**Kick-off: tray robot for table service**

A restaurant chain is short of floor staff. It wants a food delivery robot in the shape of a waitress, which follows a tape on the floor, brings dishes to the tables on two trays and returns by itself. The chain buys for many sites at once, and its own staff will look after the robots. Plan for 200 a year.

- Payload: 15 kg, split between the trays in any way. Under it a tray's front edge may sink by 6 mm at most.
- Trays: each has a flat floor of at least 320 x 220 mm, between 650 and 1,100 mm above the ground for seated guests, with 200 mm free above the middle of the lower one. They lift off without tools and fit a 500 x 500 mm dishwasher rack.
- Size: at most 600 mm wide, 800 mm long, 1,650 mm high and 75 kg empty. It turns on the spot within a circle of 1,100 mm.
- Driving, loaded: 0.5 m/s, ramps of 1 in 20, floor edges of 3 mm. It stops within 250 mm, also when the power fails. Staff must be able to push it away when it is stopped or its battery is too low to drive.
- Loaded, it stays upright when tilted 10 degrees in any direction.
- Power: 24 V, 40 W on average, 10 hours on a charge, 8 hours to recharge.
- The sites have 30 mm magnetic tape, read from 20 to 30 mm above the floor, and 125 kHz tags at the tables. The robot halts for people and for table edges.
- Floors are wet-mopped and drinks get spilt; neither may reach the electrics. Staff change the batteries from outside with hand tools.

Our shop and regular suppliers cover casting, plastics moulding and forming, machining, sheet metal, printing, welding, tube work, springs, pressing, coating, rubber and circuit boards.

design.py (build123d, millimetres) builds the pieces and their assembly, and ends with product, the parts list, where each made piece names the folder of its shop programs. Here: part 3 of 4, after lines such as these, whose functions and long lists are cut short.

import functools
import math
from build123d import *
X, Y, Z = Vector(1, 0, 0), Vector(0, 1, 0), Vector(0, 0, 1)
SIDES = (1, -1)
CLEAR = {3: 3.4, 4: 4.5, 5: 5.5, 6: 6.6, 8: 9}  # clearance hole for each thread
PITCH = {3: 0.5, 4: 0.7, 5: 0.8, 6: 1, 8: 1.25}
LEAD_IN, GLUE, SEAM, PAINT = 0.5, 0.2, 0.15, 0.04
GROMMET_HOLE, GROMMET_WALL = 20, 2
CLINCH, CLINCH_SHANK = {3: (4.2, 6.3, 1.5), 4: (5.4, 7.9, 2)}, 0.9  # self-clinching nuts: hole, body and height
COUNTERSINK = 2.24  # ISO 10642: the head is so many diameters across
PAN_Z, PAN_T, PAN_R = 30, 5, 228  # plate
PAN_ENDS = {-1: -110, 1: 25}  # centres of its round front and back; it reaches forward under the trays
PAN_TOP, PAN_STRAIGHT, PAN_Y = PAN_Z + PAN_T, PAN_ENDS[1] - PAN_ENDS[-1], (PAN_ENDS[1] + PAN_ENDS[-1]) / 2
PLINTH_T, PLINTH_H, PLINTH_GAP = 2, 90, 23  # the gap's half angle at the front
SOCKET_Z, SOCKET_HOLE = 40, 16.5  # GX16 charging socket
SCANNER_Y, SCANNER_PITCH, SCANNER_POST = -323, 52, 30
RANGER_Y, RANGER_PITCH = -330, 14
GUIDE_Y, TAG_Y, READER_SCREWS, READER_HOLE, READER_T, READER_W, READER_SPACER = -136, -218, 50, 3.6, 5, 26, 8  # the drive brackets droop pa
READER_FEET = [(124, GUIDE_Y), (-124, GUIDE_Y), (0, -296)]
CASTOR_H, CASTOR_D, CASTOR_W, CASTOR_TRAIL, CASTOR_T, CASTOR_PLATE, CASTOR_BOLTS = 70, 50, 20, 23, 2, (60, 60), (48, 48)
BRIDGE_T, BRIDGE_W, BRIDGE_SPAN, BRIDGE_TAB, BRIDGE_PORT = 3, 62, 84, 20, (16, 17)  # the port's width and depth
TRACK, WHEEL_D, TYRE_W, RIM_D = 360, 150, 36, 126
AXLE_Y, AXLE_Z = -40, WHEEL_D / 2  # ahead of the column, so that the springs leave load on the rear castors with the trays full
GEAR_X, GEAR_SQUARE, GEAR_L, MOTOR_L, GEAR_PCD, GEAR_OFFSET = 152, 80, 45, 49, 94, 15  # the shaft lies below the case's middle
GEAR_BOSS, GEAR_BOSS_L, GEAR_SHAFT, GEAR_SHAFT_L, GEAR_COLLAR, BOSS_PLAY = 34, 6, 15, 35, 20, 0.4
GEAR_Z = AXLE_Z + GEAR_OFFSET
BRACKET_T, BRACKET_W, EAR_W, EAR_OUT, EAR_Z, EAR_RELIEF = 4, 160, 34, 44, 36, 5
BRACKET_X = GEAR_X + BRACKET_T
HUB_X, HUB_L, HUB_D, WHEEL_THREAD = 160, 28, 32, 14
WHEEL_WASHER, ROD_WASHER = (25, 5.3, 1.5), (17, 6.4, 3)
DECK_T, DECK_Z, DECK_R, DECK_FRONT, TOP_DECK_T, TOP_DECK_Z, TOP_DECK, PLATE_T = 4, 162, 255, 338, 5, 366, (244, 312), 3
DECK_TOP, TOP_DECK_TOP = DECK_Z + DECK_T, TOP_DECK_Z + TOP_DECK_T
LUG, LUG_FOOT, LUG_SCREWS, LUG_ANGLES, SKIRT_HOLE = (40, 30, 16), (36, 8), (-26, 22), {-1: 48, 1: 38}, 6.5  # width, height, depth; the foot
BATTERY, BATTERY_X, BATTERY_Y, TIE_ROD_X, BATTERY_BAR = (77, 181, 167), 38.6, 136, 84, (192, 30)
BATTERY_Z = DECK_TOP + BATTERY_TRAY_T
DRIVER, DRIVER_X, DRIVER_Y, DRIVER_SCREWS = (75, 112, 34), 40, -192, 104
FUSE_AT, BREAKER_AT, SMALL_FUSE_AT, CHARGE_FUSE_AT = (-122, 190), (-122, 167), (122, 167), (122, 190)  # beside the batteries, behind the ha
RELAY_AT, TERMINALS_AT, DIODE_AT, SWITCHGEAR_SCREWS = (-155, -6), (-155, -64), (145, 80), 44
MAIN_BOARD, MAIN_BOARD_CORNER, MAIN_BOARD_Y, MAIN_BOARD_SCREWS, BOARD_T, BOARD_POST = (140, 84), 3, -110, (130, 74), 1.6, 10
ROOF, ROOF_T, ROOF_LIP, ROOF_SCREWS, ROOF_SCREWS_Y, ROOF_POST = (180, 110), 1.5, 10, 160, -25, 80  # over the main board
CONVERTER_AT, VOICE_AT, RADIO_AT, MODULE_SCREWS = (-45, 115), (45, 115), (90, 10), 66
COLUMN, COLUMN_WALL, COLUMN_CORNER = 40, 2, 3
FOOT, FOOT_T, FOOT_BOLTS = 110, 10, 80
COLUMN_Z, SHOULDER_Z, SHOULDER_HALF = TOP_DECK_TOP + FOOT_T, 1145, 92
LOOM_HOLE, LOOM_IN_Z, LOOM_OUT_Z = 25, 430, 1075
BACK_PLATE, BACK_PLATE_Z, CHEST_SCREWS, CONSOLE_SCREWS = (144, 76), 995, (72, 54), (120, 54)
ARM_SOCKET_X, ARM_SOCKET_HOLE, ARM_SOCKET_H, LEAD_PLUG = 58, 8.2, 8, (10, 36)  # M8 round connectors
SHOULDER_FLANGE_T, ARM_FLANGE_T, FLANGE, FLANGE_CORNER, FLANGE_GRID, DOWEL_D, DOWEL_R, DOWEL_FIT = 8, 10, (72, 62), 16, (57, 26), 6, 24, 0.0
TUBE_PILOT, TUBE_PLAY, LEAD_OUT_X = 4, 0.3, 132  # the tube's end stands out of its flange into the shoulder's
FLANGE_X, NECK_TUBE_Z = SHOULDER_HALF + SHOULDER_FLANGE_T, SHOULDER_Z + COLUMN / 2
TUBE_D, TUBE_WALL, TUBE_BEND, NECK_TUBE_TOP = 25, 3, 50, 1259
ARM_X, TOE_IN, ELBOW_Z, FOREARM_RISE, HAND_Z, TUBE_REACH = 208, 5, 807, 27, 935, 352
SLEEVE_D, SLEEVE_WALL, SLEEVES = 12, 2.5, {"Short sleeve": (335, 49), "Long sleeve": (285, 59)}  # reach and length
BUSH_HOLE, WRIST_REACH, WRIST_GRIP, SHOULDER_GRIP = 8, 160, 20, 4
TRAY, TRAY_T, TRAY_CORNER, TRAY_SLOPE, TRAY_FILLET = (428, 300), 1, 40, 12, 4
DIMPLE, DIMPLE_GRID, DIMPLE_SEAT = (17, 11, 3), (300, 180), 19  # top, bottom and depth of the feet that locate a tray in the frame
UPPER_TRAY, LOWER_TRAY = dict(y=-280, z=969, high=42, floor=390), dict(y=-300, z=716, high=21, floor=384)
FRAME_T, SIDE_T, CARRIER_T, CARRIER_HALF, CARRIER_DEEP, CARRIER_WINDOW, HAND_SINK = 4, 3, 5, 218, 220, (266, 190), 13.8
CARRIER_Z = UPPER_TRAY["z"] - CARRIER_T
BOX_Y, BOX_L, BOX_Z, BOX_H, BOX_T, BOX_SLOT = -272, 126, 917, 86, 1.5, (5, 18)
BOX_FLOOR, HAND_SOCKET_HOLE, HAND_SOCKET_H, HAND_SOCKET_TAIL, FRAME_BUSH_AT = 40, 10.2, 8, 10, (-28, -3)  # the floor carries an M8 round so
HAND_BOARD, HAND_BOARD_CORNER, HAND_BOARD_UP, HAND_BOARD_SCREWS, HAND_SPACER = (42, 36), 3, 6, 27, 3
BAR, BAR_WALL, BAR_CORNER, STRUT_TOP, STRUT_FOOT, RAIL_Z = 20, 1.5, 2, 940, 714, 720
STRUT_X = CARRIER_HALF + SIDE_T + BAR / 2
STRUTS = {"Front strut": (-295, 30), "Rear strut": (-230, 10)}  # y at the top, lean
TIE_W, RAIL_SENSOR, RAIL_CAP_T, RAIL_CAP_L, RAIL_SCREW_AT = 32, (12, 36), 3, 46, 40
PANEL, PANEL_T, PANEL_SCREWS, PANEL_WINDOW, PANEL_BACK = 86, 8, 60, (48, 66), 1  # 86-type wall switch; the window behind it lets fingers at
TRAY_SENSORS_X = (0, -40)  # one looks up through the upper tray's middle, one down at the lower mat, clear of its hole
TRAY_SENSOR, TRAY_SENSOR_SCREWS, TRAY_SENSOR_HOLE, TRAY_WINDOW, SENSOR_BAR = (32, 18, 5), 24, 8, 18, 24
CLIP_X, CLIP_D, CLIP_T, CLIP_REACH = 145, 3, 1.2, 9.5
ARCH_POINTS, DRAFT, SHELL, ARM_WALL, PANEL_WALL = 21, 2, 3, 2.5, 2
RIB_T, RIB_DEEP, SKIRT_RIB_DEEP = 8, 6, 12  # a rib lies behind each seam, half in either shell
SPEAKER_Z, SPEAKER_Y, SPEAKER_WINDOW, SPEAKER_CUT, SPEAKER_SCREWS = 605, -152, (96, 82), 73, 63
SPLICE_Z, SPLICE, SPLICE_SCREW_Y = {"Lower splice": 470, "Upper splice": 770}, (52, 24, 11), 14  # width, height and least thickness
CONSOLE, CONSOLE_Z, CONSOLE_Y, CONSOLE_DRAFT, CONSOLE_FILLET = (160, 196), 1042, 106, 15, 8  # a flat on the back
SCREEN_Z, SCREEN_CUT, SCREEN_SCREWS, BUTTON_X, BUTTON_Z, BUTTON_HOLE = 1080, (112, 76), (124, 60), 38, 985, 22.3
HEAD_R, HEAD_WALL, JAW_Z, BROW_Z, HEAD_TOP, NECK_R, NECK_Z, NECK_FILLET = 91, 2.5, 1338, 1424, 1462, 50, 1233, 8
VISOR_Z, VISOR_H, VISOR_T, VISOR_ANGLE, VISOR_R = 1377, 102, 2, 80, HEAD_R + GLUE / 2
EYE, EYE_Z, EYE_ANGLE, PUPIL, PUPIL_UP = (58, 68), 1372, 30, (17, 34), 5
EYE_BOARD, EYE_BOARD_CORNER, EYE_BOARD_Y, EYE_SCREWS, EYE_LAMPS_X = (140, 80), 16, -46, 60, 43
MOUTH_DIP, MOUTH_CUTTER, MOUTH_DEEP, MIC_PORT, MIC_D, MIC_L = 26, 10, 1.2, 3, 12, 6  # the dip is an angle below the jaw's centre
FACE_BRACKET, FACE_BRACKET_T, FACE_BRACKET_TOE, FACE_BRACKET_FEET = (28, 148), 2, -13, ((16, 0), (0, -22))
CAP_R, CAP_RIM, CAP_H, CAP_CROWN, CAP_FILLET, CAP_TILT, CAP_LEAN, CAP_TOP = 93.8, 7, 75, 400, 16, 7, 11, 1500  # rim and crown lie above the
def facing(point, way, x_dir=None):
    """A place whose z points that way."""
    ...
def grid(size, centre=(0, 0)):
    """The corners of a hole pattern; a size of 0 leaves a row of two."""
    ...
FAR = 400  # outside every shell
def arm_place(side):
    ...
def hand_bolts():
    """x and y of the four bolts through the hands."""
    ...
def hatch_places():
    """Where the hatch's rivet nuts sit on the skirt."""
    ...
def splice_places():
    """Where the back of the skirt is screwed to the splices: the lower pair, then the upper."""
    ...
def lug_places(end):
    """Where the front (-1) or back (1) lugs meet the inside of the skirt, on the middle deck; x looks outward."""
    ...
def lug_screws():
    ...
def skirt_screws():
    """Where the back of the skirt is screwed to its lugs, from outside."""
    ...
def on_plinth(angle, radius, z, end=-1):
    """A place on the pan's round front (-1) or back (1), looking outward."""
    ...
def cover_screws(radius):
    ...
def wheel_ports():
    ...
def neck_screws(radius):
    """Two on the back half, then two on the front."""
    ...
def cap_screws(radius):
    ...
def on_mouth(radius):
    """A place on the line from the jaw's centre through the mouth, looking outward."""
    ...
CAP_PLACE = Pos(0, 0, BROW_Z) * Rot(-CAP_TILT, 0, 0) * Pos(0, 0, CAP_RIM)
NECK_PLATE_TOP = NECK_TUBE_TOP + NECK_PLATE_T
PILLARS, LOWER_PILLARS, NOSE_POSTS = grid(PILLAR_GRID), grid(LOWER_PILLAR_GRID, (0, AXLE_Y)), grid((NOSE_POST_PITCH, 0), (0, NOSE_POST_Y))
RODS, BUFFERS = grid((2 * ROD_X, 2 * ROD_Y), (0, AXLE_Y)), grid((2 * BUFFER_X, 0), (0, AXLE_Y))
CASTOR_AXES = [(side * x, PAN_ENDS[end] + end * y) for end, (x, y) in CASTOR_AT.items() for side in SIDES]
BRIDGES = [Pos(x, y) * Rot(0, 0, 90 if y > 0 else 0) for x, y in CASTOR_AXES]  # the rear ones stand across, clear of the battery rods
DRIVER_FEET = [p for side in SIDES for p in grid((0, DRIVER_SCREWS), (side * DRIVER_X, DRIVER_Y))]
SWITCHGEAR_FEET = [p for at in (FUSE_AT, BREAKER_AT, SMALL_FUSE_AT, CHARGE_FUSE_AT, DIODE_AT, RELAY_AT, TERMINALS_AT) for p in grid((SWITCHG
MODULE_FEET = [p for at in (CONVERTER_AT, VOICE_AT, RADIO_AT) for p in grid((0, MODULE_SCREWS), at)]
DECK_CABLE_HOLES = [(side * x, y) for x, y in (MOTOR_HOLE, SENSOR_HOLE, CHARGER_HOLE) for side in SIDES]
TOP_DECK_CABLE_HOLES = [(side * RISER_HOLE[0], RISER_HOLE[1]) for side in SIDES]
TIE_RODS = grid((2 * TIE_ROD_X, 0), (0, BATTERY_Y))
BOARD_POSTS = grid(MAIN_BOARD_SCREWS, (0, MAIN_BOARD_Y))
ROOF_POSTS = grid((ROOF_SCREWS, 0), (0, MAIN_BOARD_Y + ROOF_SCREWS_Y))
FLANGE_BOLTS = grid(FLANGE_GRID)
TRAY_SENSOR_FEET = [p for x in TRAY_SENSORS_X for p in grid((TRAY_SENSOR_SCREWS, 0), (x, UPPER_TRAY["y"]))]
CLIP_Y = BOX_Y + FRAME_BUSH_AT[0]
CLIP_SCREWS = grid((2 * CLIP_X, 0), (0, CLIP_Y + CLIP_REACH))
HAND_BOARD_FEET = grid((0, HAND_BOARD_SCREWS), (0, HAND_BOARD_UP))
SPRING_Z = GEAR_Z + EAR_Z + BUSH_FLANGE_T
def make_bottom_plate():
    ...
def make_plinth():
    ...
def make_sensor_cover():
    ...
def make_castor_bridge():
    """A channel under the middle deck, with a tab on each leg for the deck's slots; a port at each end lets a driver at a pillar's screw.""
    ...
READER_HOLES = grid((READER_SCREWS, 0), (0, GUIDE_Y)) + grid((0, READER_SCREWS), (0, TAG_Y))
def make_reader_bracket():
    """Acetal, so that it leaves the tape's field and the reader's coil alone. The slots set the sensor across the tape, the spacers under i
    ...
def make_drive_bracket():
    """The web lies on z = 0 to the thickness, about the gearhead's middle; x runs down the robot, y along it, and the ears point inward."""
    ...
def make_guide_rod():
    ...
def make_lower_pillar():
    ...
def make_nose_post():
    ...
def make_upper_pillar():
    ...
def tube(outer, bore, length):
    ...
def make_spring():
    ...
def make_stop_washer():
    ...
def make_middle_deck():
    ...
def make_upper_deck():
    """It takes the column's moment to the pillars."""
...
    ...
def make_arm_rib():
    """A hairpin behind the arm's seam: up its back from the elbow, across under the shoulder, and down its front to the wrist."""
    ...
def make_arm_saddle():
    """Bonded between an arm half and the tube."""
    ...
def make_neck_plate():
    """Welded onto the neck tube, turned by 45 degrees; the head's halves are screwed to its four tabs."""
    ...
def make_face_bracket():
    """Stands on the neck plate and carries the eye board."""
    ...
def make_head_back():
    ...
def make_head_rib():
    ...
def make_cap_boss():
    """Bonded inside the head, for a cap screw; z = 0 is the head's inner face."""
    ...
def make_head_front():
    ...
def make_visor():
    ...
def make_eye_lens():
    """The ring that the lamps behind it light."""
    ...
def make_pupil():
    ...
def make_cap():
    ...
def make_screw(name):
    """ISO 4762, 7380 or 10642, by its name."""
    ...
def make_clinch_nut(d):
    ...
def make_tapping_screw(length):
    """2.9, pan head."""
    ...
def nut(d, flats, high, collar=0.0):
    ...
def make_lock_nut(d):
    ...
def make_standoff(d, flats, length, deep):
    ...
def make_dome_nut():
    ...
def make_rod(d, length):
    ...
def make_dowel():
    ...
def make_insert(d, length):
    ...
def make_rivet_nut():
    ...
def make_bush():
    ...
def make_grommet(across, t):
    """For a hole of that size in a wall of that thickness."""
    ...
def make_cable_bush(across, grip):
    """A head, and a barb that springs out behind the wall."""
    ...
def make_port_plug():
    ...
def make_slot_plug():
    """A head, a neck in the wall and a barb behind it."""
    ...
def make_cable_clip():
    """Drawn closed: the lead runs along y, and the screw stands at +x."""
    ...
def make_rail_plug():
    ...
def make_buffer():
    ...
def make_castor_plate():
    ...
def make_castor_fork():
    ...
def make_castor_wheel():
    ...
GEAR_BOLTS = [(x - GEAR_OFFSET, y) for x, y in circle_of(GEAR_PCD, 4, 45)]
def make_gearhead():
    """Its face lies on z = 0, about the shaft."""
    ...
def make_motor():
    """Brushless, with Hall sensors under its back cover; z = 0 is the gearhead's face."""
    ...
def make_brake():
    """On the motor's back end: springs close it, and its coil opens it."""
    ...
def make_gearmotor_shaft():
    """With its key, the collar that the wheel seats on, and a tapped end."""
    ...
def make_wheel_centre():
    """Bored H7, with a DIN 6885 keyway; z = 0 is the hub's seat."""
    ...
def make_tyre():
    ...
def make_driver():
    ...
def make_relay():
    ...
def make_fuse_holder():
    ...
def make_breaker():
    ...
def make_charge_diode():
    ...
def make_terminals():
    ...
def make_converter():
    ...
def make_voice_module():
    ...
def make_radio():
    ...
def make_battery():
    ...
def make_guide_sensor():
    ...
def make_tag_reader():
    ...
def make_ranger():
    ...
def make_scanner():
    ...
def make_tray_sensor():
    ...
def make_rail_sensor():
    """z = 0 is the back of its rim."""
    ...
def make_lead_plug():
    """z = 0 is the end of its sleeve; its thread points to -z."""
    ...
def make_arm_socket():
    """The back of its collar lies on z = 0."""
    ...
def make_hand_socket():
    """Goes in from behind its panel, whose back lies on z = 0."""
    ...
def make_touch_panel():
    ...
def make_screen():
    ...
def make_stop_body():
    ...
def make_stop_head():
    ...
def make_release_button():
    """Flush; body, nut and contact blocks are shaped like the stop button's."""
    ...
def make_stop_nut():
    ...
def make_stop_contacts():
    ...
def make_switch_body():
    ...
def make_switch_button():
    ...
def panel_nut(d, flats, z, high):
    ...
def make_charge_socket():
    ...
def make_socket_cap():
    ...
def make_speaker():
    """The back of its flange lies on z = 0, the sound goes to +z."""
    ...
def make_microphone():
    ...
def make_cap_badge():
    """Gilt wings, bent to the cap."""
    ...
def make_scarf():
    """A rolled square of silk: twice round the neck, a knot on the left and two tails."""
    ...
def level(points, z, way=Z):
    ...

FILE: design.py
def on_axle(station, *offsets):
    """A place on the left axle, then on the right; z points outward and x down."""
    return [Pos(0, AXLE_Y) * Rot(0, 0, turn) * Pos(station, 0, AXLE_Z) * Rot(0, 90, 0) * Pos(*offset) for turn in (0, 180) for offset in offsets or [(0, 0)]]


def on_shoulders(x, *offsets):
    return [facing((side * x, 0, SHOULDER_Z), X * side, Y * side) * Pos(*offset) for side in SIDES for offset in offsets or [(0, 0)]]


def on_back(y, points, way=Y):
    return [facing((x, y, z), way, -X * way.Y) for x, z in points]


def in_box(side, x, dy=0, dz=0):
    """A point of the left (1) or right (-1) side box, from its middle."""
    return Vector(side * x, BOX_Y + dy, BOX_Z + BOX_H / 2 + dz)


def on_boxes(x, *offsets, way=1):
    return [facing(in_box(side, x), X * (side * way), Y * (side * way)) * Pos(*offset) for side in SIDES for offset in offsets or [(0, 0)]]


CASTORS = [Pos(x, y, CASTOR_H) * Rot(0, 0, -90) for x, y in CASTOR_AXES]
CASTOR_HOLES = [p for axis in CASTOR_AXES for p in grid(CASTOR_BOLTS, axis)]
READER_Z = PAN_TOP + READER_SPACER
BRAKE_X = GEAR_X - GEAR_L - MOTOR_L
SCANNER_POSTS = grid((SCANNER_PITCH, 0), (0, SCANNER_Y))
BATTERY_TOP = BATTERY_Z + BATTERY[2]
BOARD_Z = TOP_DECK_TOP + BOARD_POST
HAND_BOLT_Z = UPPER_TRAY["z"] - (HAND_SINK - COUNTERSINK * 6) / 2
ROOF_Z = TOP_DECK_TOP + ROOF_POST + ROOF_T
BOX_X, BOX_BACK = STRUT_X + BAR / 2 + BOX_T, CARRIER_HALF + SIDE_T
HAND_BOARD_X = BOX_BACK + HAND_SPACER
COVERS = on_boxes(BOX_X, way=-1)
RAILS = [Pos(side * (STRUT_X - BAR), LOWER_TRAY["y"], RAIL_Z) * Rot(90, 0, 0) for side in SIDES]
ARM_SOCKETS = on_back(COLUMN / 2, grid((2 * ARM_SOCKET_X, 0), (0, BACK_PLATE_Z)), -Y)
SEAMS = [Rot(0, 0, turn) * Plane.XZ.offset(-RIB_T / 2).location for turn in (0, 180)]
HAND_SOCKETS = [place * HAND_SOCKET for place in COVERS]
HAND_LEAD_PLUGS = [place * Pos(0, 0, HAND_SOCKET_H) for place in HAND_SOCKETS]
RAIL_FRONTS = [place * Pos(0, 0, RAIL_L / 2) for place in RAILS]
EYE_POSTS = grid((0, EYE_SCREWS), (0, EYE_Z))
CONSOLE_POST = CONSOLE_Y - SHELL - PLATE_T - COLUMN // 2
SPEAKER_POSTS = grid((SPEAKER_SCREWS, SPEAKER_SCREWS), (0, SPEAKER_Z))
STOP_PLACE, SWITCH_PLACE, RELEASE_PLACE = on_back(CONSOLE_Y, BUTTONS)
EYE_BOARD_PLACE = facing((0, EYE_BOARD_Y, EYE_Z), -Y, X)
MIC_PLACE = on_mouth(math.sqrt((HEAD_R - HEAD_WALL) ** 2 - (MIC_D / 2) ** 2))
SPEAKER_PLACE = facing((0, SPEAKER_Y + 1, SPEAKER_Z), -Y, X)
SOCKET_PLACE = on_plinth(0, PAN_R - 0.2, PAN_Z + SOCKET_Z, 1)

if __name__ == "__main__":
    # Every screw into metal that has no lock nut goes in with medium thread locker, and so do the dome nuts; none near the ABS, which it would crack.
    fasteners = {  # what is bought, and where each copy goes; z points the way it comes from
        "Castor screw": ("ISO7380 M6x16", level(CASTOR_HOLES, CASTOR_H - CASTOR_T, -Z)),
        "Reader screw": ("ISO7380 M3x10", level(READER_HOLES, READER_Z + READER_T)),
        "Reader bracket screw": ("ISO7380 M4x20", level(READER_FEET, READER_Z + READER_T)),
        "Ranger screw": ("ISO7380 M3x10", level(grid((RANGER_PITCH, 0), (0, RANGER_Y)), PAN_Z, -Z)),
        "Scanner post screw": ("ISO7380 M4x12", level(SCANNER_POSTS, PAN_Z, -Z)),
        "Scanner screw": ("ISO7380 M4x8", level(SCANNER_POSTS, PAN_TOP + SCANNER_POST + 2)),
        "Cover screw": ("ISO7380 M4x8", [Pos(0, 0, PAN_Z) * place for place in cover_screws(PAN_R + 2 * PLINTH_T)]),
        "Rod foot screw": ("ISO7380 M6x20", level(RODS, PAN_Z - ROD_WASHER[2], -Z)),
        "Rod head screw": ("ISO4762 M6x16", level(RODS, DECK_TOP)),
        "Pillar foot screw": ("ISO7380 M8x20", level(LOWER_PILLARS, PAN_Z, -Z) + level(PILLARS, DECK_Z, -Z)),
        "Pillar head screw": ("ISO4762 M8x16", level(LOWER_PILLARS, DECK_TOP) + level(PILLARS, TOP_DECK_TOP)),
        "Nose post screw": ("ISO7380 M5x16", level(NOSE_POSTS, PAN_Z, -Z) + level(NOSE_POSTS, DECK_TOP)),
        "Gearhead screw": ("ISO7380 M5x12", on_axle(BRACKET_X, *GEAR_BOLTS)),
        "Wheel screw": ("ISO4762 M5x12", on_axle(HUB_X + HUB_L + WHEEL_WASHER[2])),
        "Buffer screw": ("ISO7380 M8x10", level(BUFFERS, DECK_TOP)),
        "Switchgear screw": ("ISO7380 M4x6", level(DRIVER_FEET + SWITCHGEAR_FEET, DECK_TOP + 2)),
        "Module screw": ("ISO7380 M4x6", level(MODULE_FEET, TOP_DECK_TOP + 2)),
        "Board post screw": ("ISO7380 M3x10", level(BOARD_POSTS, TOP_DECK_Z, -Z)),
        "Board screw": ("ISO7380 M3x6", level(BOARD_POSTS, BOARD_Z + BOARD_T)),
        "Roof post screw": ("ISO7380 M5x12", level(ROOF_POSTS, TOP_DECK_Z, -Z)),
        "Roof screw": ("ISO7380 M5x10", level(ROOF_POSTS, ROOF_Z)),
        "Foot screw": ("ISO4762 M8x16", level(grid((FOOT_BOLTS, FOOT_BOLTS)), TOP_DECK_Z, -Z)),
        "Lug screw": ("ISO7380 M4x12", level(lug_screws(), DECK_TOP + LUG_FOOT[1])),
        "Skirt screw": ("ISO7380 M5x12", [place * Pos(0, 0, PAINT) for place in skirt_screws()]),
        "Splice screw": ("ISO7380 M4x10", [place * Pos(0, 0, PAINT) for place in splice_places()]),
        "Speaker screw": ("ISO7380 M3x6", on_back(SPEAKER_Y + 1, SPEAKER_POSTS)),
        "Hatch screw": ("ISO7380 M4x16", [place * Pos(0, 0, HATCH_LIFT + PANEL_WALL) for place in hatch_places()]),
        "Shoulder screw": ("ISO4762 M6x16", [place * Rot(180, 0, 0) for place in on_shoulders(SHOULDER_HALF, *FLANGE_BOLTS)]),
        "Chest screw": ("ISO7380 M5x12", on_back(COLUMN / 2 + PLATE_T, grid(CHEST_SCREWS, (0, BACK_PLATE_Z)))),
        "Console post screw": ("ISO7380 M5x10", on_back(COLUMN / 2, CONSOLE_POSTS, -Y)),
        "Console screw": ("ISO7380 M5x10", on_back(CONSOLE_Y, CONSOLE_POSTS)),
        "Screen screw": ("ISO7380 M3x8", on_back(CONSOLE_Y - SHELL, grid(SCREEN_SCREWS, (0, SCREEN_Z)), -Y)),
        "Front hand bolt": ("ISO10642 M6x60", level(hand_bolts()[:2], HAND_BOLT_Z)),
        "Rear hand bolt": ("ISO10642 M6x70", level(hand_bolts()[2:], HAND_BOLT_Z)),
        "Tray sensor screw": ("ISO7380 M3x8", level(TRAY_SENSOR_FEET, CARRIER_Z - TRAY_SENSOR[2], -Z)),
        "Clip screw": ("ISO7380 M4x6", level(CLIP_SCREWS, CARRIER_Z - 2 * CLIP_T, -Z)),
        "Hand board screw": ("ISO7380 M3x8", on_boxes(HAND_BOARD_X + BOARD_T, *HAND_BOARD_FEET)),

        "Panel screw": ("ISO7380 M3x8", on_boxes(BOX_X + PANEL_T - 4, *grid((PANEL_SCREWS, 0)))),
        "Face bracket screw": ("ISO7380 M4x6", level(grid(*FACE_BRACKET_FEET), NECK_PLATE_TOP + FACE_BRACKET_T)),
        "Eye post screw": ("ISO7380 M3x6", on_back(EYE_BOARD_Y + BOARD_POST + FACE_BRACKET_T, EYE_POSTS)),
        "Eye screw": ("ISO7380 M3x6", on_back(EYE_BOARD_Y - BOARD_T, EYE_POSTS, -Y)),
        "Neck screw": ("ISO7380 M4x8", neck_screws(NECK_R + PAINT)),
    }

    def screws(name):
        bought, places = fasteners[name]
        return spread(make_screw(bought), places)

    def spread(piece, places):
        return [place * piece for place in places]

    eyes = [Pos(0, 0, EYE_Z) * Rot(0, 0, side * EYE_ANGLE) for side in SIDES]
    assembly = Compound(children=[
        Pos(0, 0, PAN_Z) * make_bottom_plate(),  # Bottom plate-1
        Pos(0, 0, PAN_Z) * make_plinth(),  # Plinth-1
        Pos(0, PAN_ENDS[-1], PAN_Z) * make_sensor_cover(),  # Sensor cover-1
        *spread(make_clinch_nut(4), [Pos(0, 0, PAN_Z) * place * Rot(180, 0, 0) for place in cover_screws(PAN_R)]),  # Cover nut
        *screws("Cover screw"),  # Cover screw
        SOCKET_PLACE * make_charge_socket(),  # Charging socket-1
        SOCKET_PLACE * panel_nut(16, 18, PLINTH_T + 0.2, 2),  # Charging socket nut-1
        SOCKET_PLACE * make_socket_cap(),  # Socket cap-1
        *spread(make_castor_bridge(), [Pos(0, 0, CASTOR_H) * place for place in BRIDGES]),  # Castor bridge
        *spread(make_castor_plate(), CASTORS),  # Castor plate
        *spread(make_castor_fork(), CASTORS),  # Castor fork
        *spread(make_castor_wheel(), CASTORS),  # Castor wheel
        *screws("Castor screw"),  # Castor screw
        *spread(make_lock_nut(6), level(CASTOR_HOLES, CASTOR_H + BRIDGE_T)),  # Castor nut
        *spread(tube(10, CLEAR[4], READER_SPACER), level(READER_FEET, PAN_TOP)),  # Reader spacer
        Pos(0, 0, READER_Z) * make_reader_bracket(),  # Reader bracket-1
        facing((0, GUIDE_Y, READER_Z), -Z, X) * make_guide_sensor(),  # Guide sensor-1
        facing((0, TAG_Y, READER_Z), -Z, Y) * make_tag_reader(),  # Tag reader-1
        *screws("Reader screw"),  # Reader screw
        *screws("Reader bracket screw"),  # Reader bracket screw
        Pos(0, RANGER_Y, PAN_TOP) * make_ranger(),  # Ranger-1
        *screws("Ranger screw"),  # Ranger screw
        *spread(make_standoff(4, 7, SCANNER_POST, 10), level(SCANNER_POSTS, PAN_TOP)),  # Scanner post
        *screws("Scanner post screw"),  # Scanner post screw
        Pos(0, SCANNER_Y, PAN_TOP + SCANNER_POST) * make_scanner(),  # Scanner-1
        *screws("Scanner screw"),  # Scanner screw
        *spread(make_guide_rod(), level(RODS, PAN_TOP)),  # Guide rod
        *spread(tube(*ROD_WASHER), level(RODS, PAN_Z, -Z)),  # Rod washer
        *screws("Rod foot screw"),  # Rod foot screw
        *screws("Rod head screw"),  # Rod head screw
        *spread(make_stop_washer(), level(RODS, PAN_TOP)),  # Stop washer
        *spread(make_spring(), level(RODS, SPRING_Z)),  # Spring
        *spread(make_drive_bracket(), [place * Rot(180, 0, 0) for place in on_axle(BRACKET_X, (-GEAR_OFFSET, 0))]),  # Drive bracket
        *spread(make_bush(), level(RODS, GEAR_Z + EAR_Z)),  # Upper bush
        *spread(make_bush(), level(RODS, GEAR_Z - EAR_Z, -Z)),  # Lower bush
        *spread(make_gearhead(), on_axle(GEAR_X)),  # Gearhead
        *spread(make_motor(), on_axle(GEAR_X, (-GEAR_OFFSET, 0))),  # Motor
        *spread(make_brake(), on_axle(BRAKE_X, (-GEAR_OFFSET, 0))),  # Brake
        *spread(make_gearmotor_shaft(), on_axle(GEAR_X)),  # Gearmotor shaft
        *screws("Gearhead screw"),  # Gearhead screw
        *spread(make_wheel_centre(), on_axle(HUB_X)),  # Wheel centre
        *spread(make_tyre(), on_axle(TRACK / 2)),  # Tyre
        *spread(tube(*WHEEL_WASHER), on_axle(HUB_X + HUB_L)),  # Wheel washer
        *screws("Wheel screw"),  # Wheel screw
        *spread(make_port_plug(), [Pos(0, 0, PAN_Z) * place for place in wheel_ports()]),  # Wheel plug
        *spread(make_lower_pillar(), level(LOWER_PILLARS, PAN_TOP)),  # Lower pillar
        *screws("Pillar foot screw"),  # Pillar foot screw
        *spread(make_nose_post(), level(NOSE_POSTS, PAN_TOP)),  # Nose post
        *screws("Nose post screw"),  # Nose post screw
        Pos(0, 0, DECK_Z) * make_middle_deck(),  # Middle deck-1
        *spread(make_buffer(), level(BUFFERS, DECK_Z)),  # Buffer
        *screws("Buffer screw"),  # Buffer screw
        *spread(make_grommet(GROMMET_HOLE, DECK_T), level(DECK_CABLE_HOLES, DECK_TOP)),  # Grommet
        *spread(make_grommet(GROMMET_HOLE, TOP_DECK_T), level(TOP_DECK_CABLE_HOLES, TOP_DECK_TOP)),  # Upper grommet
        *spread(make_driver(), level(grid((2 * DRIVER_X, 0), (0, DRIVER_Y)), DECK_TOP)),  # Motor driver
        Pos(*RELAY_AT, DECK_TOP) * make_relay(),  # Drive relay-1
        Pos(*FUSE_AT, DECK_TOP) * make_fuse_holder(),  # Fuse holder-1
        Pos(*BREAKER_AT, DECK_TOP) * make_breaker(),  # Breaker-1
        Pos(*SMALL_FUSE_AT, DECK_TOP) * make_fuse_holder(),  # Small fuse holder-1
        Pos(*CHARGE_FUSE_AT, DECK_TOP) * make_fuse_holder(),  # Charge fuse holder-1
        Pos(*DIODE_AT, DECK_TOP) * make_charge_diode(),  # Charge diode-1
        Pos(*TERMINALS_AT, DECK_TOP) * make_terminals(),  # Terminal block-1
        *screws("Switchgear screw"),  # Switchgear screw
        Pos(0, BATTERY_Y, DECK_TOP) * make_battery_tray(),  # Battery tray-1
        *spread(make_battery(), level(grid((2 * BATTERY_X, 0), (0, BATTERY_Y)), BATTERY_Z)),  # Battery
        *spread(make_rod(6, 200), level(TIE_RODS, DECK_Z + 188)),  # Battery rod
        *spread(nut(6, 10, 3), level(TIE_RODS, BATTERY_Z)),  # Battery tray nut
        Pos(0, BATTERY_Y, BATTERY_TOP) * make_battery_bar(),  # Battery bar-1
        *spread(make_lock_nut(6), level(TIE_RODS, BATTERY_TOP + PLATE_T) + level(TIE_RODS, DECK_Z, -Z)),  # Battery nut
        *spread(make_upper_pillar(), level(PILLARS, DECK_TOP)),  # Upper pillar
        Pos(0, 0, TOP_DECK_Z) * make_upper_deck(),  # Upper deck-1
        *screws("Pillar head screw"),  # Pillar head screw
        *spread(make_standoff(3, 5.5, BOARD_POST, 5), level(BOARD_POSTS, TOP_DECK_TOP)),  # Board post
        *screws("Board post screw"),  # Board post screw
        Pos(0, MAIN_BOARD_Y, BOARD_Z) * make_main_board(),  # Main board-1
        *screws("Board screw"),  # Board screw
        *spread(make_standoff(5, 8, ROOF_POST, 12), level(ROOF_POSTS, TOP_DECK_TOP)),  # Roof post
        *screws("Roof post screw"),  # Roof post screw
        facing((0, MAIN_BOARD_Y, ROOF_Z), -Z, -X) * make_board_roof(),  # Board roof-1
        *screws("Roof screw"),  # Roof screw
        Pos(*CONVERTER_AT, TOP_DECK_TOP) * make_converter(),  # Converter-1
        Pos(*VOICE_AT, TOP_DECK_TOP) * make_voice_module(),  # Voice module-1
        Pos(*RADIO_AT, TOP_DECK_TOP) * make_radio(),  # Radio-1
        *screws("Module screw"),  # Module screw
        Pos(0, 0, TOP_DECK_TOP) * make_column_foot(),  # Column foot-1
        *screws("Foot screw"),  # Foot screw
        Pos(0, 0, COLUMN_Z) * make_column(),  # Column-1
        *spread(make_grommet(LOOM_HOLE, COLUMN_WALL), [facing((0, side * COLUMN / 2, z), Y * side) for side, z in ((-1, LOOM_IN_Z), (1, LOOM_OUT_Z))]),  # Loom grommet
        Pos(0, 0, SHOULDER_Z) * make_shoulder_bar(),  # Shoulder bar-1
        Pos(0, 0, NECK_TUBE_Z) * make_neck_tube(),  # Neck tube-1
        Pos(0, 0, NECK_TUBE_TOP) * Rot(0, 0, 45) * make_neck_plate(),  # Neck plate-1
        facing((0, COLUMN / 2, BACK_PLATE_Z), Y, X) * make_back_plate(),  # Back plate-1
        *spread(make_arm_socket(), ARM_SOCKETS),  # Arm socket
        *spread(panel_nut(8, 11, -PLATE_T - 3, 3), ARM_SOCKETS),  # Arm socket nut
        *spread(make_lead_plug(), [place * Pos(0, 0, ARM_SOCKET_H) for place in ARM_SOCKETS] + HAND_LEAD_PLUGS),  # Lead plug
        *spread(make_shoulder_flange(), on_shoulders(SHOULDER_HALF)),  # Shoulder flange
        *spread(make_dowel(), on_shoulders(SHOULDER_HALF, (0, -DOWEL_R))),  # Shoulder dowel
        *spread(make_cable_bush(BUSH_HOLE, SHOULDER_GRIP), level(grid((2 * LEAD_OUT_X, 0)), SHOULDER_Z - TUBE_D / 2, -Z)),  # Shoulder bush
        *spread(make_arm_flange(), on_shoulders(FLANGE_X)),  # Arm flange
        *screws("Shoulder screw"),  # Shoulder screw
        Pos(ARM_X, 0, 0) * make_left_arm_tube(),  # Left arm tube-1
        Pos(-ARM_X, 0, 0) * make_right_arm_tube(),  # Right arm tube-1
        *spread(make_short_sleeve(), level(hand_bolts()[:2], CARRIER_Z, -Z)),  # Short sleeve
        *spread(make_long_sleeve(), level(hand_bolts()[2:], CARRIER_Z, -Z)),  # Long sleeve
        *spread(make_arm_saddle(), [arm_place(side) * Rot(0, 0, 90 - 90 * side * half) for side in SIDES for half in SIDES]),  # Arm saddle
        arm_place(1) * make_left_arm_outer(),  # Left arm outer-1
        arm_place(1) * make_left_arm_inner(),  # Left arm inner-1
        arm_place(-1) * make_right_arm_outer(),  # Right arm outer-1
        arm_place(-1) * make_right_arm_inner(),  # Right arm inner-1
        *spread(make_arm_rib(), [arm_place(side) * Plane.YZ.offset(-RIB_T / 2).location for side in SIDES]),  # Arm rib
        *spread(make_cable_bush(BUSH_HOLE, WRIST_GRIP), [arm_place(side) * wrist_place(side) for side in SIDES]),  # Wrist bush
        make_skirt_front(),  # Skirt front-1
        make_skirt_back(),  # Skirt back-1
        *spread(make_skirt_rib(), SEAMS),  # Skirt rib
        make_apron(),  # Apron-1
        *spread(make_waistband(), [Rot(0, 0, turn) for turn in (0, 180)]),  # Waistband
        *spread(make_skirt_lug(), lug_places(-1)),  # Skirt lug
        *spread(make_rear_lug(), lug_places(1)),  # Rear lug
        *screws("Lug screw"),  # Lug screw
        *spread(make_insert(5, 8), [place * Pos(0, 0, -SHELL - GLUE) for place in skirt_screws()]),  # Lug insert
        *screws("Skirt screw"),  # Skirt screw
        *spread(make_lower_splice(), [Rot(0, 0, turn) for turn in (0, 180)]),  # Lower splice
        *spread(make_upper_splice(), [Rot(0, 0, turn) for turn in (0, 180)]),  # Upper splice
        *spread(make_insert(4, 6), [place * Pos(0, 0, -SHELL - GLUE / 2) for place in splice_places()]),  # Splice insert
        *screws("Splice screw"),  # Splice screw
        make_speaker_mount(),  # Speaker mount-1
        *spread(make_insert(3, 5), on_back(SPEAKER_Y, SPEAKER_POSTS)),  # Speaker insert
        SPEAKER_PLACE * make_speaker(),  # Loudspeaker-1
        *screws("Speaker screw"),  # Speaker screw
        *spread(make_rivet_nut(), hatch_places()),  # Hatch rivet nut
        make_hatch(),  # Hatch-1
        *screws("Hatch screw"),  # Hatch screw
        make_torso_front(),  # Torso front-1
        *spread(make_torso_rib(), SEAMS),  # Torso rib
        *spread(make_shoulder_rib(), SEAMS),  # Shoulder rib
        YOKE_PLACE * make_chest_plate(),  # Chest plate-1
        make_chest_mount(),  # Chest mount-1
        *spread(make_insert(5, 8), on_back(COLUMN / 2, grid(CHEST_SCREWS, (0, BACK_PLATE_Z)))),  # Chest insert
        *screws("Chest screw"),  # Chest screw
        make_torso_back(),  # Torso back-1
        *spread(make_standoff(5, 8, CONSOLE_POST, 12), on_back(COLUMN / 2 + PLATE_T, CONSOLE_POSTS)),  # Console post
        *screws("Console post screw"),  # Console post screw
        *screws("Console screw"),  # Console screw
        *spread(make_screen(), on_back(CONSOLE_Y, [(0, SCREEN_Z)])),  # Touch screen
        *screws("Screen screw"),  # Screen screw
        STOP_PLACE * make_stop_body(),  # Stop button body-1
        STOP_PLACE * make_stop_head(),  # Stop button head-1
        STOP_PLACE * Pos(0, 0, 2 - SHELL) * make_stop_nut(),  # Stop button nut-1
        STOP_PLACE * make_stop_contacts(),  # Stop button contacts-1
        SWITCH_PLACE * make_switch_body(),  # Main switch body-1
        SWITCH_PLACE * make_switch_button(),  # Main switch button-1
        SWITCH_PLACE * Pos(0, 0, 2 - SHELL) * panel_nut(22, 25, -5, 3),  # Main switch nut-1
        RELEASE_PLACE * make_stop_body(),  # Brake release body-1
        RELEASE_PLACE * make_release_button(),  # Brake release button-1
        RELEASE_PLACE * Pos(0, 0, 2 - SHELL) * make_stop_nut(),  # Brake release nut-1
        RELEASE_PLACE * make_stop_contacts(),  # Brake release contacts-1
        Pos(0, BOX_Y, CARRIER_Z) * make_carrier(),  # Carrier-1
        *spread(make_side_plate(), [facing(point, X, Y) for point in (in_box(1, CARRIER_HALF), in_box(-1, BOX_BACK))]),  # Side plate
        *spread(make_cable_bush(BUSH_HOLE, SIDE_T), [facing(in_box(side, BOX_BACK, *FRAME_BUSH_AT), X * side) for side in SIDES]),  # Frame bush
        *spread(make_side_cover(), COVERS),  # Side cover
        *spread(make_slot_plug(), [place * slot for place in COVERS for slot in BOX_SLOTS]),  # Slot plug
        *spread(make_hand_socket(), HAND_SOCKETS),  # Hand socket
        *spread(panel_nut(10, 12, BOX_T, 2.5), HAND_SOCKETS),  # Hand socket nut
        *spread(tube(6, 3.2, HAND_SPACER), on_boxes(BOX_BACK, *HAND_BOARD_FEET)),  # Hand board spacer
        *spread(make_hand_board(), [facing(in_box(side, HAND_BOARD_X, 0, HAND_BOARD_UP), X * side, Y) for side in SIDES]),  # Hand board
        *screws("Hand board screw"),  # Hand board screw
        *spread(make_front_strut(), [Pos(side * STRUT_X, STRUTS["Front strut"][0], STRUT_TOP) * Rot(-STRUTS["Front strut"][1], 0, 0) for side in SIDES]),  # Front strut
        *spread(make_rear_strut(), [Pos(side * STRUT_X, STRUTS["Rear strut"][0], STRUT_TOP) * Rot(-STRUTS["Rear strut"][1], 0, 0) for side in SIDES]),  # Rear strut
        *spread(make_rail(), RAILS),  # Rail
        *spread(make_rail_plug(), [place * Rot(180, 0, 0) * Pos(0, 0, RAIL_L / 2) for place in RAILS]),  # Rail plug
        *spread(make_rail_cap(), RAIL_FRONTS),  # Rail cap
        *spread(make_tapping_screw(6.5), [place * RAIL_SCREW for place in RAIL_FRONTS]),  # Rail cap screw
        *spread(make_rail_sensor(), [place * Pos(0, 0, RAIL_CAP_T) for place in RAIL_FRONTS]),  # Rail sensor
        *spread(make_cable_bush(BUSH_HOLE, BAR_WALL), [place * facing((0, -BAR / 2, 0), -Y) for place in RAILS]),  # Rail bush
        *spread(make_tie(), level(grid((0, DIMPLE_GRID[1]), (0, LOWER_TRAY["y"])), LOWER_TRAY["z"] - FRAME_T)),  # Tie
        *spread(make_touch_panel(), on_boxes(BOX_X)),  # Touch panel
        *spread(make_clinch_nut(3), on_boxes(BOX_X - BOX_T, *grid((PANEL_SCREWS, 0)), way=-1)),  # Panel nut
        *screws("Panel screw"),  # Panel screw
        *spread(make_tray_sensor(), [facing((x, UPPER_TRAY["y"], CARRIER_Z - down), way, X) for x, down, way in zip(TRAY_SENSORS_X, (0, TRAY_SENSOR[2]), (Z, -Z))]),  # Tray sensor
        *screws("Tray sensor screw"),  # Tray sensor screw
        *spread(make_cable_clip(), [facing((side * CLIP_X, CLIP_Y, CARRIER_Z), -Z, Y) for side in SIDES]),  # Lead clip
        *screws("Clip screw"),  # Clip screw
        Pos(0, UPPER_TRAY["y"], UPPER_TRAY["z"]) * make_upper_tray(),  # Upper tray-1
        Pos(0, LOWER_TRAY["y"], LOWER_TRAY["z"]) * make_lower_tray(),  # Lower tray-1
        *screws("Front hand bolt"),  # Front hand bolt
        *screws("Rear hand bolt"),  # Rear hand bolt
        *spread(make_dome_nut(), level(hand_bolts()[:2], CARRIER_Z - SLEEVES["Short sleeve"][1], -Z) + level(hand_bolts()[2:], CARRIER_Z - SLEEVES["Long sleeve"][1], -Z)),  # Dome nut
        *spread(make_tray_mat(), [Pos(0, size["y"], size["z"] + TRAY_T) for size in (UPPER_TRAY, LOWER_TRAY)]),  # Tray mat
        Pos(0, UPPER_TRAY["y"], UPPER_TRAY["z"] + TRAY_T) * make_tray_window(),  # Tray window-1
        Pos(0, 0, NECK_PLATE_TOP) * make_face_bracket(),  # Face bracket-1
        *screws("Face bracket screw"),  # Face bracket screw
        *spread(make_standoff(3, 5.5, BOARD_POST, 5), on_back(EYE_BOARD_Y, EYE_POSTS)),  # Eye post
        *screws("Eye post screw"),  # Eye post screw
        EYE_BOARD_PLACE * make_eye_board(),  # Eye board-1
        *screws("Eye screw"),  # Eye screw
        make_head_front(),  # Head front-1
        make_head_back(),  # Head back-1
        *spread(make_head_rib(), SEAMS),  # Head rib
        *spread(make_cap_boss(), cap_screws(HEAD_R - HEAD_WALL)),  # Cap boss
        *screws("Neck screw"),  # Neck screw
        MIC_PLACE * make_microphone(),  # Microphone-1
        Pos(0, 0, VISOR_Z) * make_visor(),  # Visor-1
        *spread(make_eye_lens(), eyes),  # Eye lens
        *spread(make_pupil(), [place * Pos(0, 0, PUPIL_UP) for place in eyes]),  # Pupil
        CAP_PLACE * make_cap(),  # Cap-1
        *spread(make_tapping_screw(13), cap_screws(CAP_R)),  # Cap screw
        make_cap_badge(),  # Cap badge-1
        make_scarf(),  # Scarf-1
    ])

    # ------------------------------------------------------------ the product

    STEEL, INOX = "mild steel S235", "stainless steel 304"
    WHITE, PINK, GREY, ZINC, BRIGHT = "white paint", "#df8cb0 paint", "dark grey paint", "zinc steel", "polished stainless steel"
    made = [
        (STEEL, "#dedada paint", ["Bottom plate", "Plinth", "Sensor cover"]),
        (STEEL, "black paint", ["Middle deck", "Castor bridge"]),
        (STEEL, GREY, ["Upper deck", "Battery tray", "Battery bar", "Column foot", "Column", "Shoulder bar", "Neck tube", "Neck plate", "Back plate", "Shoulder flange",
                       "Arm flange", "Left arm tube", "Right arm tube", "Short sleeve", "Long sleeve"]),
        (STEEL, ZINC, ["Drive bracket"]),
        ("free-cutting steel 11SMnPb30", ZINC, ["Lower pillar", "Upper pillar"]),
        ("free-cutting steel 11SMnPb30", "blackened steel", ["Nose post"]),
        ("hardened shaft steel", "steel", ["Guide rod"]),
        ("spring steel", "blackened steel", ["Spring"]),
        ("acetal (POM)", "black plastic", ["Reader bracket"]),
        ("aluminium 5052-H32", "aluminium", ["Face bracket", "Board roof"]),
        (INOX, BRIGHT, ["Carrier", "Side plate", "Side cover", "Front strut", "Rear strut", "Rail", "Tie", "Upper tray", "Lower tray"]),
        ("rubber", "black rubber", ["Stop washer"]),
        ("silicone", "black rubber", ["Tray mat"]),
        ("ABS", WHITE, ["Skirt front", "Skirt back", "Hatch", "Torso front", "Torso back", "Left arm outer", "Left arm inner", "Right arm outer", "Right arm inner"]),
        ("ABS", WHITE, ["Head front", "Head back"]),
        ("ABS", PINK, ["Apron", "Waistband"]),
        ("ABS", "#b01030 paint", ["Cap"]),
        ("ABS", "grey plastic", ["Skirt lug", "Rear lug", "Lower splice", "Upper splice", "Speaker mount", "Chest mount", "Arm saddle", "Cap boss"]),
        ("ABS", "white plastic", ["Skirt rib", "Torso rib", "Shoulder rib", "Arm rib", "Head rib"]),
        ("PA12", WHITE, ["Chest plate"]),
        ("PA12", "black plastic", ["Rail cap"]),
        ("acrylic", "black plastic", ["Visor", "Pupil"]),
        ("acrylic", "#d0101c plastic", ["Eye lens"]),
        ("acrylic", "clear", ["Tray window"]),
        ("FR4", "green plastic", ["Main board", "Hand board"]),
        ("FR4", "black plastic", ["Eye board"]),
    ]

    def unit(name, material, finish, grams, threads=()):
        return {"bought": name, "material": material, "finish": finish, "grams": grams, "threads": list(threads)}

    def tapped(d, places, z0, z1, pitch=None, male=False):
        return [{"male": male, "d": d, "pitch": pitch or PITCH[d], "from": [x, y, z0], "to": [x, y, z1]} for x, y in places]

    MID, BLACK = [(0, 0)], "black plastic"
    GEARMOTOR = "brushless gear motor 80 mm, 24 V 60 W 3.6 A, 3000 rpm, Hall encoder, spring-applied brake 0.1 N m, gearbox 40:1, 6 N m, keyed shaft 15 for 450 N across"
    WHEEL = "drive wheel 150 x 36, polyurethane on an aluminium centre, bore 15 H7 with keyway, 150 kg"
    CASTOR = "swivel castor, top plate 60 x 60, 50 x 20 rubber, 40 kg"
    STOP = "emergency stop button 22 mm, 40 mm head, twist release, 2 NC"
    SWITCH = "panel push button 22 mm, latching, flush, 5 A"
    RELEASE = "push button 22 mm, momentary, flush, contact blocks 1 NO + 1 NC, 10 A"
    SOCKET = "charging socket GX16, 3 pins, 7 A"
    ARM_SOCKET = "panel socket M8, 5 pins, with its lead"
    HAND_SOCKET_NAME = "panel socket M8, 5 pins, rear mount, with a lead and an XH plug"
    POST = unit("hexagon standoff M3 x 10, female-female, 5.5 across flats, brass", "brass", "brass", 2, tapped(3, MID, 0, BOARD_POST))
    BUSH = unit("flanged sintered bush 12 x 18 x 8, flange 24 x 3", "sintered bronze", "bronze", 11)
    pieces = {name: {"folder": name.lower().replace(" ", "_"), "material": material, "finish": finish} for material, finish, names in made for name in names}
    pieces |= {name: {"bought": bought} for name, (bought, _) in fasteners.items()}
    pieces |= {name: {"bought": bought} for name, bought in {
        "Castor nut": "ISO7040 M6", "Battery nut": "ISO7040 M6", "Dome nut": "DIN1587 M6", "Battery rod": "ROD M6x200",
        "Battery tray nut": "ISO4035 M6", "Shoulder dowel": "ISO2338 6x16", "Lug insert": "INSERT M5x8",
        "Chest insert": "INSERT M5x8", "Speaker insert": "INSERT M3x5", "Splice insert": "INSERT M4x6", "Cap screw": "TAPPING 2.9x13",
        "Rail cap screw": "TAPPING 2.9x6.5", "Cover nut": "CLINCH M4"}.items()}
    pieces |= {
        "Gearhead": unit(GEARMOTOR, "steel and aluminium", "aluminium", 950, tapped(5, GEAR_BOLTS, 0, -12)),
        "Motor": unit(GEARMOTOR, "steel and aluminium", "black paint", 1000),
        "Brake": unit(GEARMOTOR, "steel and aluminium", "black paint", 300),
        "Gearmotor shaft": unit(GEARMOTOR, "steel C45", "steel", 90, tapped(5, MID, GEAR_SHAFT_L, GEAR_SHAFT_L - WHEEL_THREAD)),
        "Wheel centre": unit(WHEEL, "aluminium", "aluminium", 360),
        "Tyre": unit(WHEEL, "TPU", "#404040 rubber", 220),
        "Castor plate": unit(CASTOR, ZINC, ZINC, 86),
        "Castor fork": unit(CASTOR, ZINC, ZINC, 93),
        "Castor wheel": unit(CASTOR, "rubber", "grey rubber", 33),
        "Upper bush": BUSH,
        "Lower bush": BUSH,

        "Wheel washer": unit("large or penny washer M5, 25 x 1.5, zinc steel", ZINC, ZINC, 5),
        "Rod washer": unit("thick washer DIN 7349 M6, 17 x 3, zinc steel", ZINC, ZINC, 4.6),
        "Reader spacer": unit("plain spacer M4, 10 x 8, nylon", "PA6", "white plastic", 0.6),
        "Hand board spacer": unit("round spacer M3 x 3, bore 3.2, outside 6, nylon", "PA6", "white plastic", 0.1),
        "Lead clip": unit("nylon P-clip 3 mm, 10 wide, M4, black", "PA6", BLACK, 0.5),
        "Slot plug": unit("blind rubber grommet, oblong, for a slot 5 x 18, panel 1.5", "rubber", "black rubber", 0.5),
        "Wheel plug": unit("snap-in hole plug 25, panel 1-2.5", "LDPE", "white plastic", 1.5),
        "Buffer": unit("rubber buffer 40 x 30, one tapped hole M8", "rubber", "black rubber", 65, tapped(8, MID, 0, -8)),
        "Grommet": unit("push-in rubber grommet, hole 20, bore 16, panel 4", "rubber", "black rubber", 2),
        "Upper grommet": unit("push-in rubber grommet, hole 20, bore 16, panel 5", "rubber", "black rubber", 2),
        "Loom grommet": unit("push-in rubber grommet, hole 25, bore 21, panel 2", "rubber", "black rubber", 2),
        "Shoulder bush": unit("snap-in rubber cable bush, hole 8, bore 6, grip 4", "rubber", "black rubber", 0.3),
        "Wrist bush": unit("snap-in rubber cable bush, hole 8, bore 6, grip 20", "rubber", "white rubber", 0.7),
        "Frame bush": unit("snap-in rubber cable bush, hole 8, bore 6, grip 3", "rubber", "black rubber", 0.3),
        "Rail bush": unit("snap-in rubber cable bush, hole 8, bore 6, grip 1.5", "rubber", "black rubber", 0.3),
        "Scanner post": unit("hexagon standoff M4 x 30, female-female, 7 across flats, brass", "brass", "nickel", 8, tapped(4, MID, 0, 10) + tapped(4, MID, 20, 30)),
        "Board post": POST,
        "Eye post": POST,
        "Console post": unit("hexagon spacer M5 x 80, tapped at both ends", ZINC, ZINC, 31, tapped(5, MID, 0, 12) + tapped(5, MID, CONSOLE_POST - 12, CONSOLE_POST)),
        "Roof post": unit("hexagon spacer M5 x 80, tapped at both ends", ZINC, ZINC, 31, tapped(5, MID, 0, 12) + tapped(5, MID, ROOF_POST - 12, ROOF_POST)),
        "Panel nut": unit("self-clinching nut M3, hardened, type SP for stainless sheet to 90 HRB, hole 4.2", "hardened stainless steel A286", "stainless steel", 0.3,
                          tapped(3, MID, CLINCH[3][2], -CLINCH_SHANK)),
        "Hatch rivet nut": unit("blind rivet nut M4, flat head, sheet 0.5-3, steel", ZINC, ZINC, 1.4, tapped(4, MID, -5.5, -10)),
        "Rail plug": unit("tube end plug or cap, plug for tube 20 x 20 x 1-2", "LDPE", BLACK, 1.8),
        "Battery": unit("sealed lead battery 12 V 20 Ah, 181 x 77 x 167", "lead and ABS", BLACK, 6000),
        "Motor driver": unit("brushless motor driver 24 V 8 A, RS-485, with braking", "aluminium", "black paint", 280),
        "Drive relay": unit("power relay 24 V coil, 30 A", "PA6", BLACK, 40),
        "Fuse holder": unit("blade fuse holder with fuse 20 A", "PA6", BLACK, 20),
        "Small fuse holder": unit("blade fuse holder with fuse 5 A", "PA6", BLACK, 20),
        "Charge fuse holder": unit("blade fuse holder with fuse 7.5 A", "PA6", BLACK, 20),
        "Charge diode": unit("Schottky blocking diode 60 V 20 A, on an insulated base", "aluminium", BLACK, 30),
        "Breaker": unit("thermal circuit breaker 24 V 15 A", "PA6", BLACK, 30),
        "Terminal block": unit("barrier terminal block, 4 poles, 30 A", "PA6", BLACK, 60),
        "Converter": unit("DC converter 24 V to 12 V 3 A", "aluminium", "aluminium", 110),
        "Voice module": unit("voice module 12 V with 10 W amplifier and microphone input", "ABS", "blue plastic", 70),
        "Radio": unit("radio module 433 MHz 5 V with aerial", "ABS", BLACK, 40),
        "Guide sensor": unit("magnetic guide sensor 16 points, 24 V, RS-485", "aluminium", "black paint", 120, tapped(3, grid((READER_SCREWS, 0)), 0, 6)),
        "Tag reader": unit("RFID tag sensor 125 kHz, 24 V, RS-485", "ABS", BLACK, 60, tapped(3, grid((READER_SCREWS, 0)), 0, 6)),
        "Ranger": unit("infrared distance sensor 5 V, 1.5 m", "ABS", BLACK, 6, tapped(3, grid((RANGER_PITCH, 0)), 0, 6)),
        "Scanner": unit("obstacle scanner sensor 24 V, 3 m", "PC", BLACK, 130),
        "Tray sensor": unit("reflective infrared sensor 5 V, 300 mm, with a crimped lead and a loose XH housing", "ABS", BLACK, 6),
        "Rail sensor": unit("sealed ultrasonic distance sensor 12 x 36, 5 V, 1.5 m, switching output, with a crimped lead and a loose XH housing", "ABS", BLACK, 8),
        "Touch panel": unit("touch switch 86 x 86, 5 V, lit, with a lead and an XH plug", "PC", BLACK, 70),
        "Hand socket": unit(HAND_SOCKET_NAME, "brass", "nickel", 6, tapped(10, MID, 0, HAND_SOCKET_H, 0.75, True) + tapped(8, MID, HAND_SOCKET_H, 1, 1)),
        "Hand socket nut": unit(HAND_SOCKET_NAME, "brass", "nickel", 1, tapped(10, MID, BOX_T, BOX_T + 2.5, 0.75)),
        "Arm socket": unit(ARM_SOCKET, "brass", "nickel", 8, tapped(8, MID, 0, -9, 1, True) + tapped(8, MID, ARM_SOCKET_H, 1, 1)),
        "Arm socket nut": unit(ARM_SOCKET, "brass", "nickel", 1.4, tapped(8, MID, -PLATE_T, -PLATE_T - 3, 1)),
        "Lead plug": unit("cable plug M8, 5 pins, keyed, field-wireable", "PA6", BLACK, 8, tapped(8, MID, 0, -6, 1, True)),
        "Touch screen": unit("touch screen display 5 inch, 24 V 3 W, RS-485", "ABS", BLACK, 260, tapped(3, grid(SCREEN_SCREWS), 0, 6)),
        "Loudspeaker": unit("loudspeaker 3 inch, square frame, 4 ohm, 10 W", ZINC, "black paint", 190),
        "Microphone": unit("electret microphone in a holder 12 x 6, with a screened lead", "ABS", BLACK, 1),
        "Stop button body": unit(STOP, "PA6", "yellow plastic", 14, tapped(22, MID, -13, -0.5, 1.5, True)),
        "Stop button head": unit(STOP, "PA6", "red plastic", 14),
        "Stop button nut": unit(STOP, "PA6", "grey plastic", 4, tapped(22, MID, -8, -2, 1.5)),
        "Stop button contacts": unit(STOP, "PA6", "grey plastic", 28),
        "Main switch body": unit(SWITCH, INOX, "stainless steel", 29, tapped(22, MID, 0, -16, 1, True)),
        "Main switch button": unit(SWITCH, INOX, "stainless steel", 5),
        "Main switch nut": unit(SWITCH, "brass", "nickel", 5, tapped(22, MID, -2, -5, 1)),
        "Brake release body": unit(RELEASE, "PA6", BLACK, 12, tapped(22, MID, -13, -0.5, 1.5, True)),
        "Brake release button": unit(RELEASE, "PC", "blue plastic", 1),
        "Brake release nut": unit(RELEASE, "PA6", "grey plastic", 4, tapped(22, MID, -8, -2, 1.5)),
        "Brake release contacts": unit(RELEASE, "PA6", "grey plastic", 28),
        "Charging socket": unit(SOCKET, "zinc", "nickel", 12, tapped(16, MID, 0, 11.5, 1, True)),
        "Charging socket nut": unit(SOCKET, "brass", "nickel", 1.4, tapped(16, MID, 2.2, 4.2, 1)),
        "Socket cap": unit("rubber dust cap for a GX16 socket", "rubber", "black rubber", 1.6),
        "Cap badge": unit("gilt cap badge, wings", "brass", "gold", 3),
        "Scarf": unit("silk scarf, 500 square", "fabric", "#f39a1e fabric", 25),
    }

    def each(name, *numbers):
        """Copies by their numbers; a set of screws is taken whole if none are given."""
        return [f"{name}-{n}" for n in numbers or range(1, len(fasteners[name][1]) + 1 if name in fasteners else 2)]

    def upto(name, last, first=1):
        return each(name, *range(first, last + 1))

    def share(name, k, count):
        """The k-th of equal sets."""
        return upto(name, k * count, (k - 1) * count + 1)

    def put(copies, way, travel):
        return {"put": [copies] if isinstance(copies, str) else copies, "from": list(Vector(way)), "travel": travel}

    def first(copy):
        return {"put": [copy] if isinstance(copy, str) else copy}

    def lead_in(copies, *moves):
        """By several moves, given from its place outward."""
        return first(copies) | {"path": [list(move) for move in moves]}

    def way_of(place):
        return place.z_axis.direction

    def drive_in(name, *numbers, clear=2):
        """One step for each way that the screws of a set go in."""
        bought, places = fasteners[name]
        ways = {}
        for n in numbers or range(1, len(places) + 1):
            ways.setdefault(tuple(round(v, 6) for v in way_of(places[n - 1])), []).append(f"{name}-{n}")
        return [put(copies, way, int(bought.split("x")[1]) + clear) for way, copies in ways.items()]

    def group(name, steps, *move):
        return [{"group": name, "steps": steps}, put("@" + name, *move) if len(move) == 2 else lead_in("@" + name, *move[0])]

    HANDS = {1: "left", 2: "right"}
    plinth = [first("Plinth-1"), *[put(f"Cover nut-{n}", -way_of(place), 10) for n, place in enumerate(cover_screws(PAN_R), 1)]]
    order = [first("Bottom plate-1"), *group("plinth", plinth, Z, 100)]
    order += [put("Charging socket-1", -way_of(SOCKET_PLACE), 20), put("Charging socket nut-1", way_of(SOCKET_PLACE), 15), put("Socket cap-1", way_of(SOCKET_PLACE), 10),
              put(upto("Reader spacer", 3), Z, 100), *group("readers", [first("Reader bracket-1"), put(["Guide sensor-1", "Tag reader-1"], -Z, 25), *drive_in("Reader screw")], Z, 100),
              *drive_in("Reader bracket screw"), put("Ranger-1", Z, 100), *drive_in("Ranger screw"),
              put(upto("Scanner post", 2), Z, 100), *drive_in("Scanner post screw"), put("Scanner-1", Z, 60), *drive_in("Scanner screw"),
              put("Sensor cover-1", -Y, 40), *drive_in("Cover screw"), put(upto("Guide rod", 4), Z, 100), put(upto("Stop washer", 4), Z, 150)]
    for k, side in enumerate(SIDES, 1):
        order += group(f"drive {k}", [first(f"Drive bracket-{k}"), put(share("Upper bush", k, 2), Z, 10), put(share("Lower bush", k, 2), -Z, 10),
                                      put([f"{part}-{k}" for part in ("Gearhead", "Motor", "Brake", "Gearmotor shaft")], X * -side, 45),
                                      *drive_in("Gearhead screw", *range(4 * k - 3, 4 * k + 1))], Z, 130)
    # The rods' screws are tightened only now, with the bushes holding each pair parallel.
    order += [put(upto("Rod washer", 4), -Z, 5), *drive_in("Rod foot screw"), put(upto("Spring", 4), Z, 55), put(upto("Lower pillar", 4) + upto("Nose post", 2), Z, 145),
              *drive_in("Pillar foot screw", 1, 2, 3, 4), *drive_in("Nose post screw", 1, 2)]
    deck = [first("Middle deck-1"), put(upto("Castor bridge", 4), -Z, 10), put(upto("Buffer", 2), -Z, 10), *drive_in("Buffer screw"), put(upto("Grommet", len(DECK_CABLE_HOLES)), Z, 10),
            put("Battery tray-1", Z, 10), put(upto("Battery rod", 2), Z, 20), put(each("Battery nut", 3, 4), -Z, 15), put(upto("Battery tray nut", 2), Z, 190),
            put(upto("Upper pillar", 4), Z, 25), *drive_in("Pillar foot screw", 5, 6, 7, 8),
            *[put([f"Castor {part}-{k}" for part in ("plate", "fork", "wheel")], -Z, 20) for k in range(1, 5)],
            *drive_in("Castor screw", clear=CASTOR_H), *[lead_in(share("Castor nut", k, 4), Z * 15, place.y_axis.direction * -90) for k, place in enumerate(BRIDGES, 1)]]
    order += [*group("middle deck", deck, Z, 170), *drive_in("Pillar head screw", 1, 2, 3, 4), *drive_in("Nose post screw", 3, 4), *drive_in("Rod head screw")]
    for k, side in enumerate(SIDES, 1):  # a wheel goes in and out through the deck's notch, and its screw through the plinth's port
        order += [lead_in([f"Wheel centre-{k}", f"Tyre-{k}"], X * (side * (HUB_L + 1)), Z * 200),
                  lead_in(f"Wheel washer-{k}", X * (side * 15), Z * 150), *drive_in("Wheel screw", k, clear=55), put(f"Wheel plug-{k}", X * side, 10)]
    order += [put([*upto("Motor driver", 2), "Drive relay-1", "Fuse holder-1", "Breaker-1", "Small fuse holder-1", "Charge fuse holder-1", "Charge diode-1", "Terminal block-1"], Z, 210),
              *drive_in("Switchgear screw"), put(upto("Skirt lug", 2), Z, 40)]
    for k, place in enumerate(skirt_screws(), 1):
        order += group(f"lug {k}", [first(f"Rear lug-{k}"), put(f"Lug insert-{k}", way_of(place), 10)], Z, 40)
    order += [*drive_in("Lug screw"), put("Battery-1", Z, 210), put("Battery-2", Z, 210), put("Battery bar-1", Z, 40), put(upto("Battery nut", 2), Z, 20)]
    column = [first("Column foot-1"), put("Column-1", Z, 10), put("Shoulder bar-1", Z, 10), put("Shoulder flange-1", X, 10), put("Shoulder flange-2", -X, 10),
              put("Neck tube-1", Z, 10), put("Neck plate-1", Z, 30), put("Back plate-1", Y, 10), put("Shoulder dowel-1", X, 15), put("Shoulder dowel-2", -X, 15),
              put("Loom grommet-1", -Y, 10), put("Loom grommet-2", Y, 10), put(upto("Arm socket", 2), -Y, 12), put(upto("Arm socket nut", 2), Y, 10)]
    order += group("upper deck", [first("Upper deck-1"), *group("column", column, Z, 10), *drive_in("Foot screw"), put(upto("Upper grommet", 2), Z, 10),
                                  put(upto("Board post", 4) + upto("Roof post", 2), Z, 10), *drive_in("Board post screw"), *drive_in("Roof post screw")], Z, 40)
    order += [*drive_in("Pillar head screw", 5, 6, 7, 8), put("Main board-1", Z, 20), *drive_in("Board screw"), put(["Converter-1", "Voice module-1", "Radio-1"], Z, 20), *drive_in("Module screw", clear=110),
              put("Board roof-1", Z, 20), *drive_in("Roof screw")]
    skirt = [first("Skirt front-1"), put("Apron-1", -Y, FAR), *group("speaker", [first("Speaker mount-1"), put(upto("Speaker insert", 4), Y, 8)], Y, 200),
             put("Loudspeaker-1", Y, 170), *drive_in("Speaker screw"), put("Waistband-1", -Y, 120), put(upto("Skirt rib", 2), Y, 10)]
    SPLICES = [f"{name}-{k}" for name in SPLICE_Z for k in HANDS]
    for n, (copy, place) in enumerate(zip(SPLICES, splice_places()), 1):
        skirt += group(f"splice {n}", [first(copy), put(f"Splice insert-{n}", way_of(place), 10)], Y, 40)
    tail = [first("Skirt back-1"), put("Waistband-2", Y, 120), *[put(f"Hatch rivet nut-{n}", way_of(place), 15) for n, place in enumerate(hatch_places(), 1)]]
    order += group("skirt front", skirt, -Y, FAR)
    for k, side in enumerate(SIDES, 1):  # each arm is wired, bonded and painted on the bench; its screws and its plug lie inside the torso
        hand, out = HANDS[k].title(), X.rotate(Axis.Z, -side * TOE_IN) * side
        arm = [first(f"{hand} arm tube-1"), put(f"Arm flange-{k}", -X * side, 20), put([f"Short sleeve-{k}", f"Long sleeve-{k}"], Z, 50), put(f"Shoulder bush-{k}", -Z, 10),
               put(f"Arm saddle-{2 * k - 1}", out, 20), put(f"Arm saddle-{2 * k}", -out, 20),
               lead_in(f"{hand} arm inner-1", -out * 35, -Y * 7.5, X * (-side * 80)), put(f"Arm rib-{k}", out, 40),
               put(f"{hand} arm outer-1", out, 50), put(f"Wrist bush-{k}", out, 20)]
        order += [*group(f"{HANDS[k]} arm", arm, X * side, 30), *drive_in("Shoulder screw", *range(4 * k - 3, 4 * k + 1)), put(f"Lead plug-{k}", -Y, 10)]
    order += [put(upto("Console post", 4), Y, 10), *drive_in("Console post screw")]
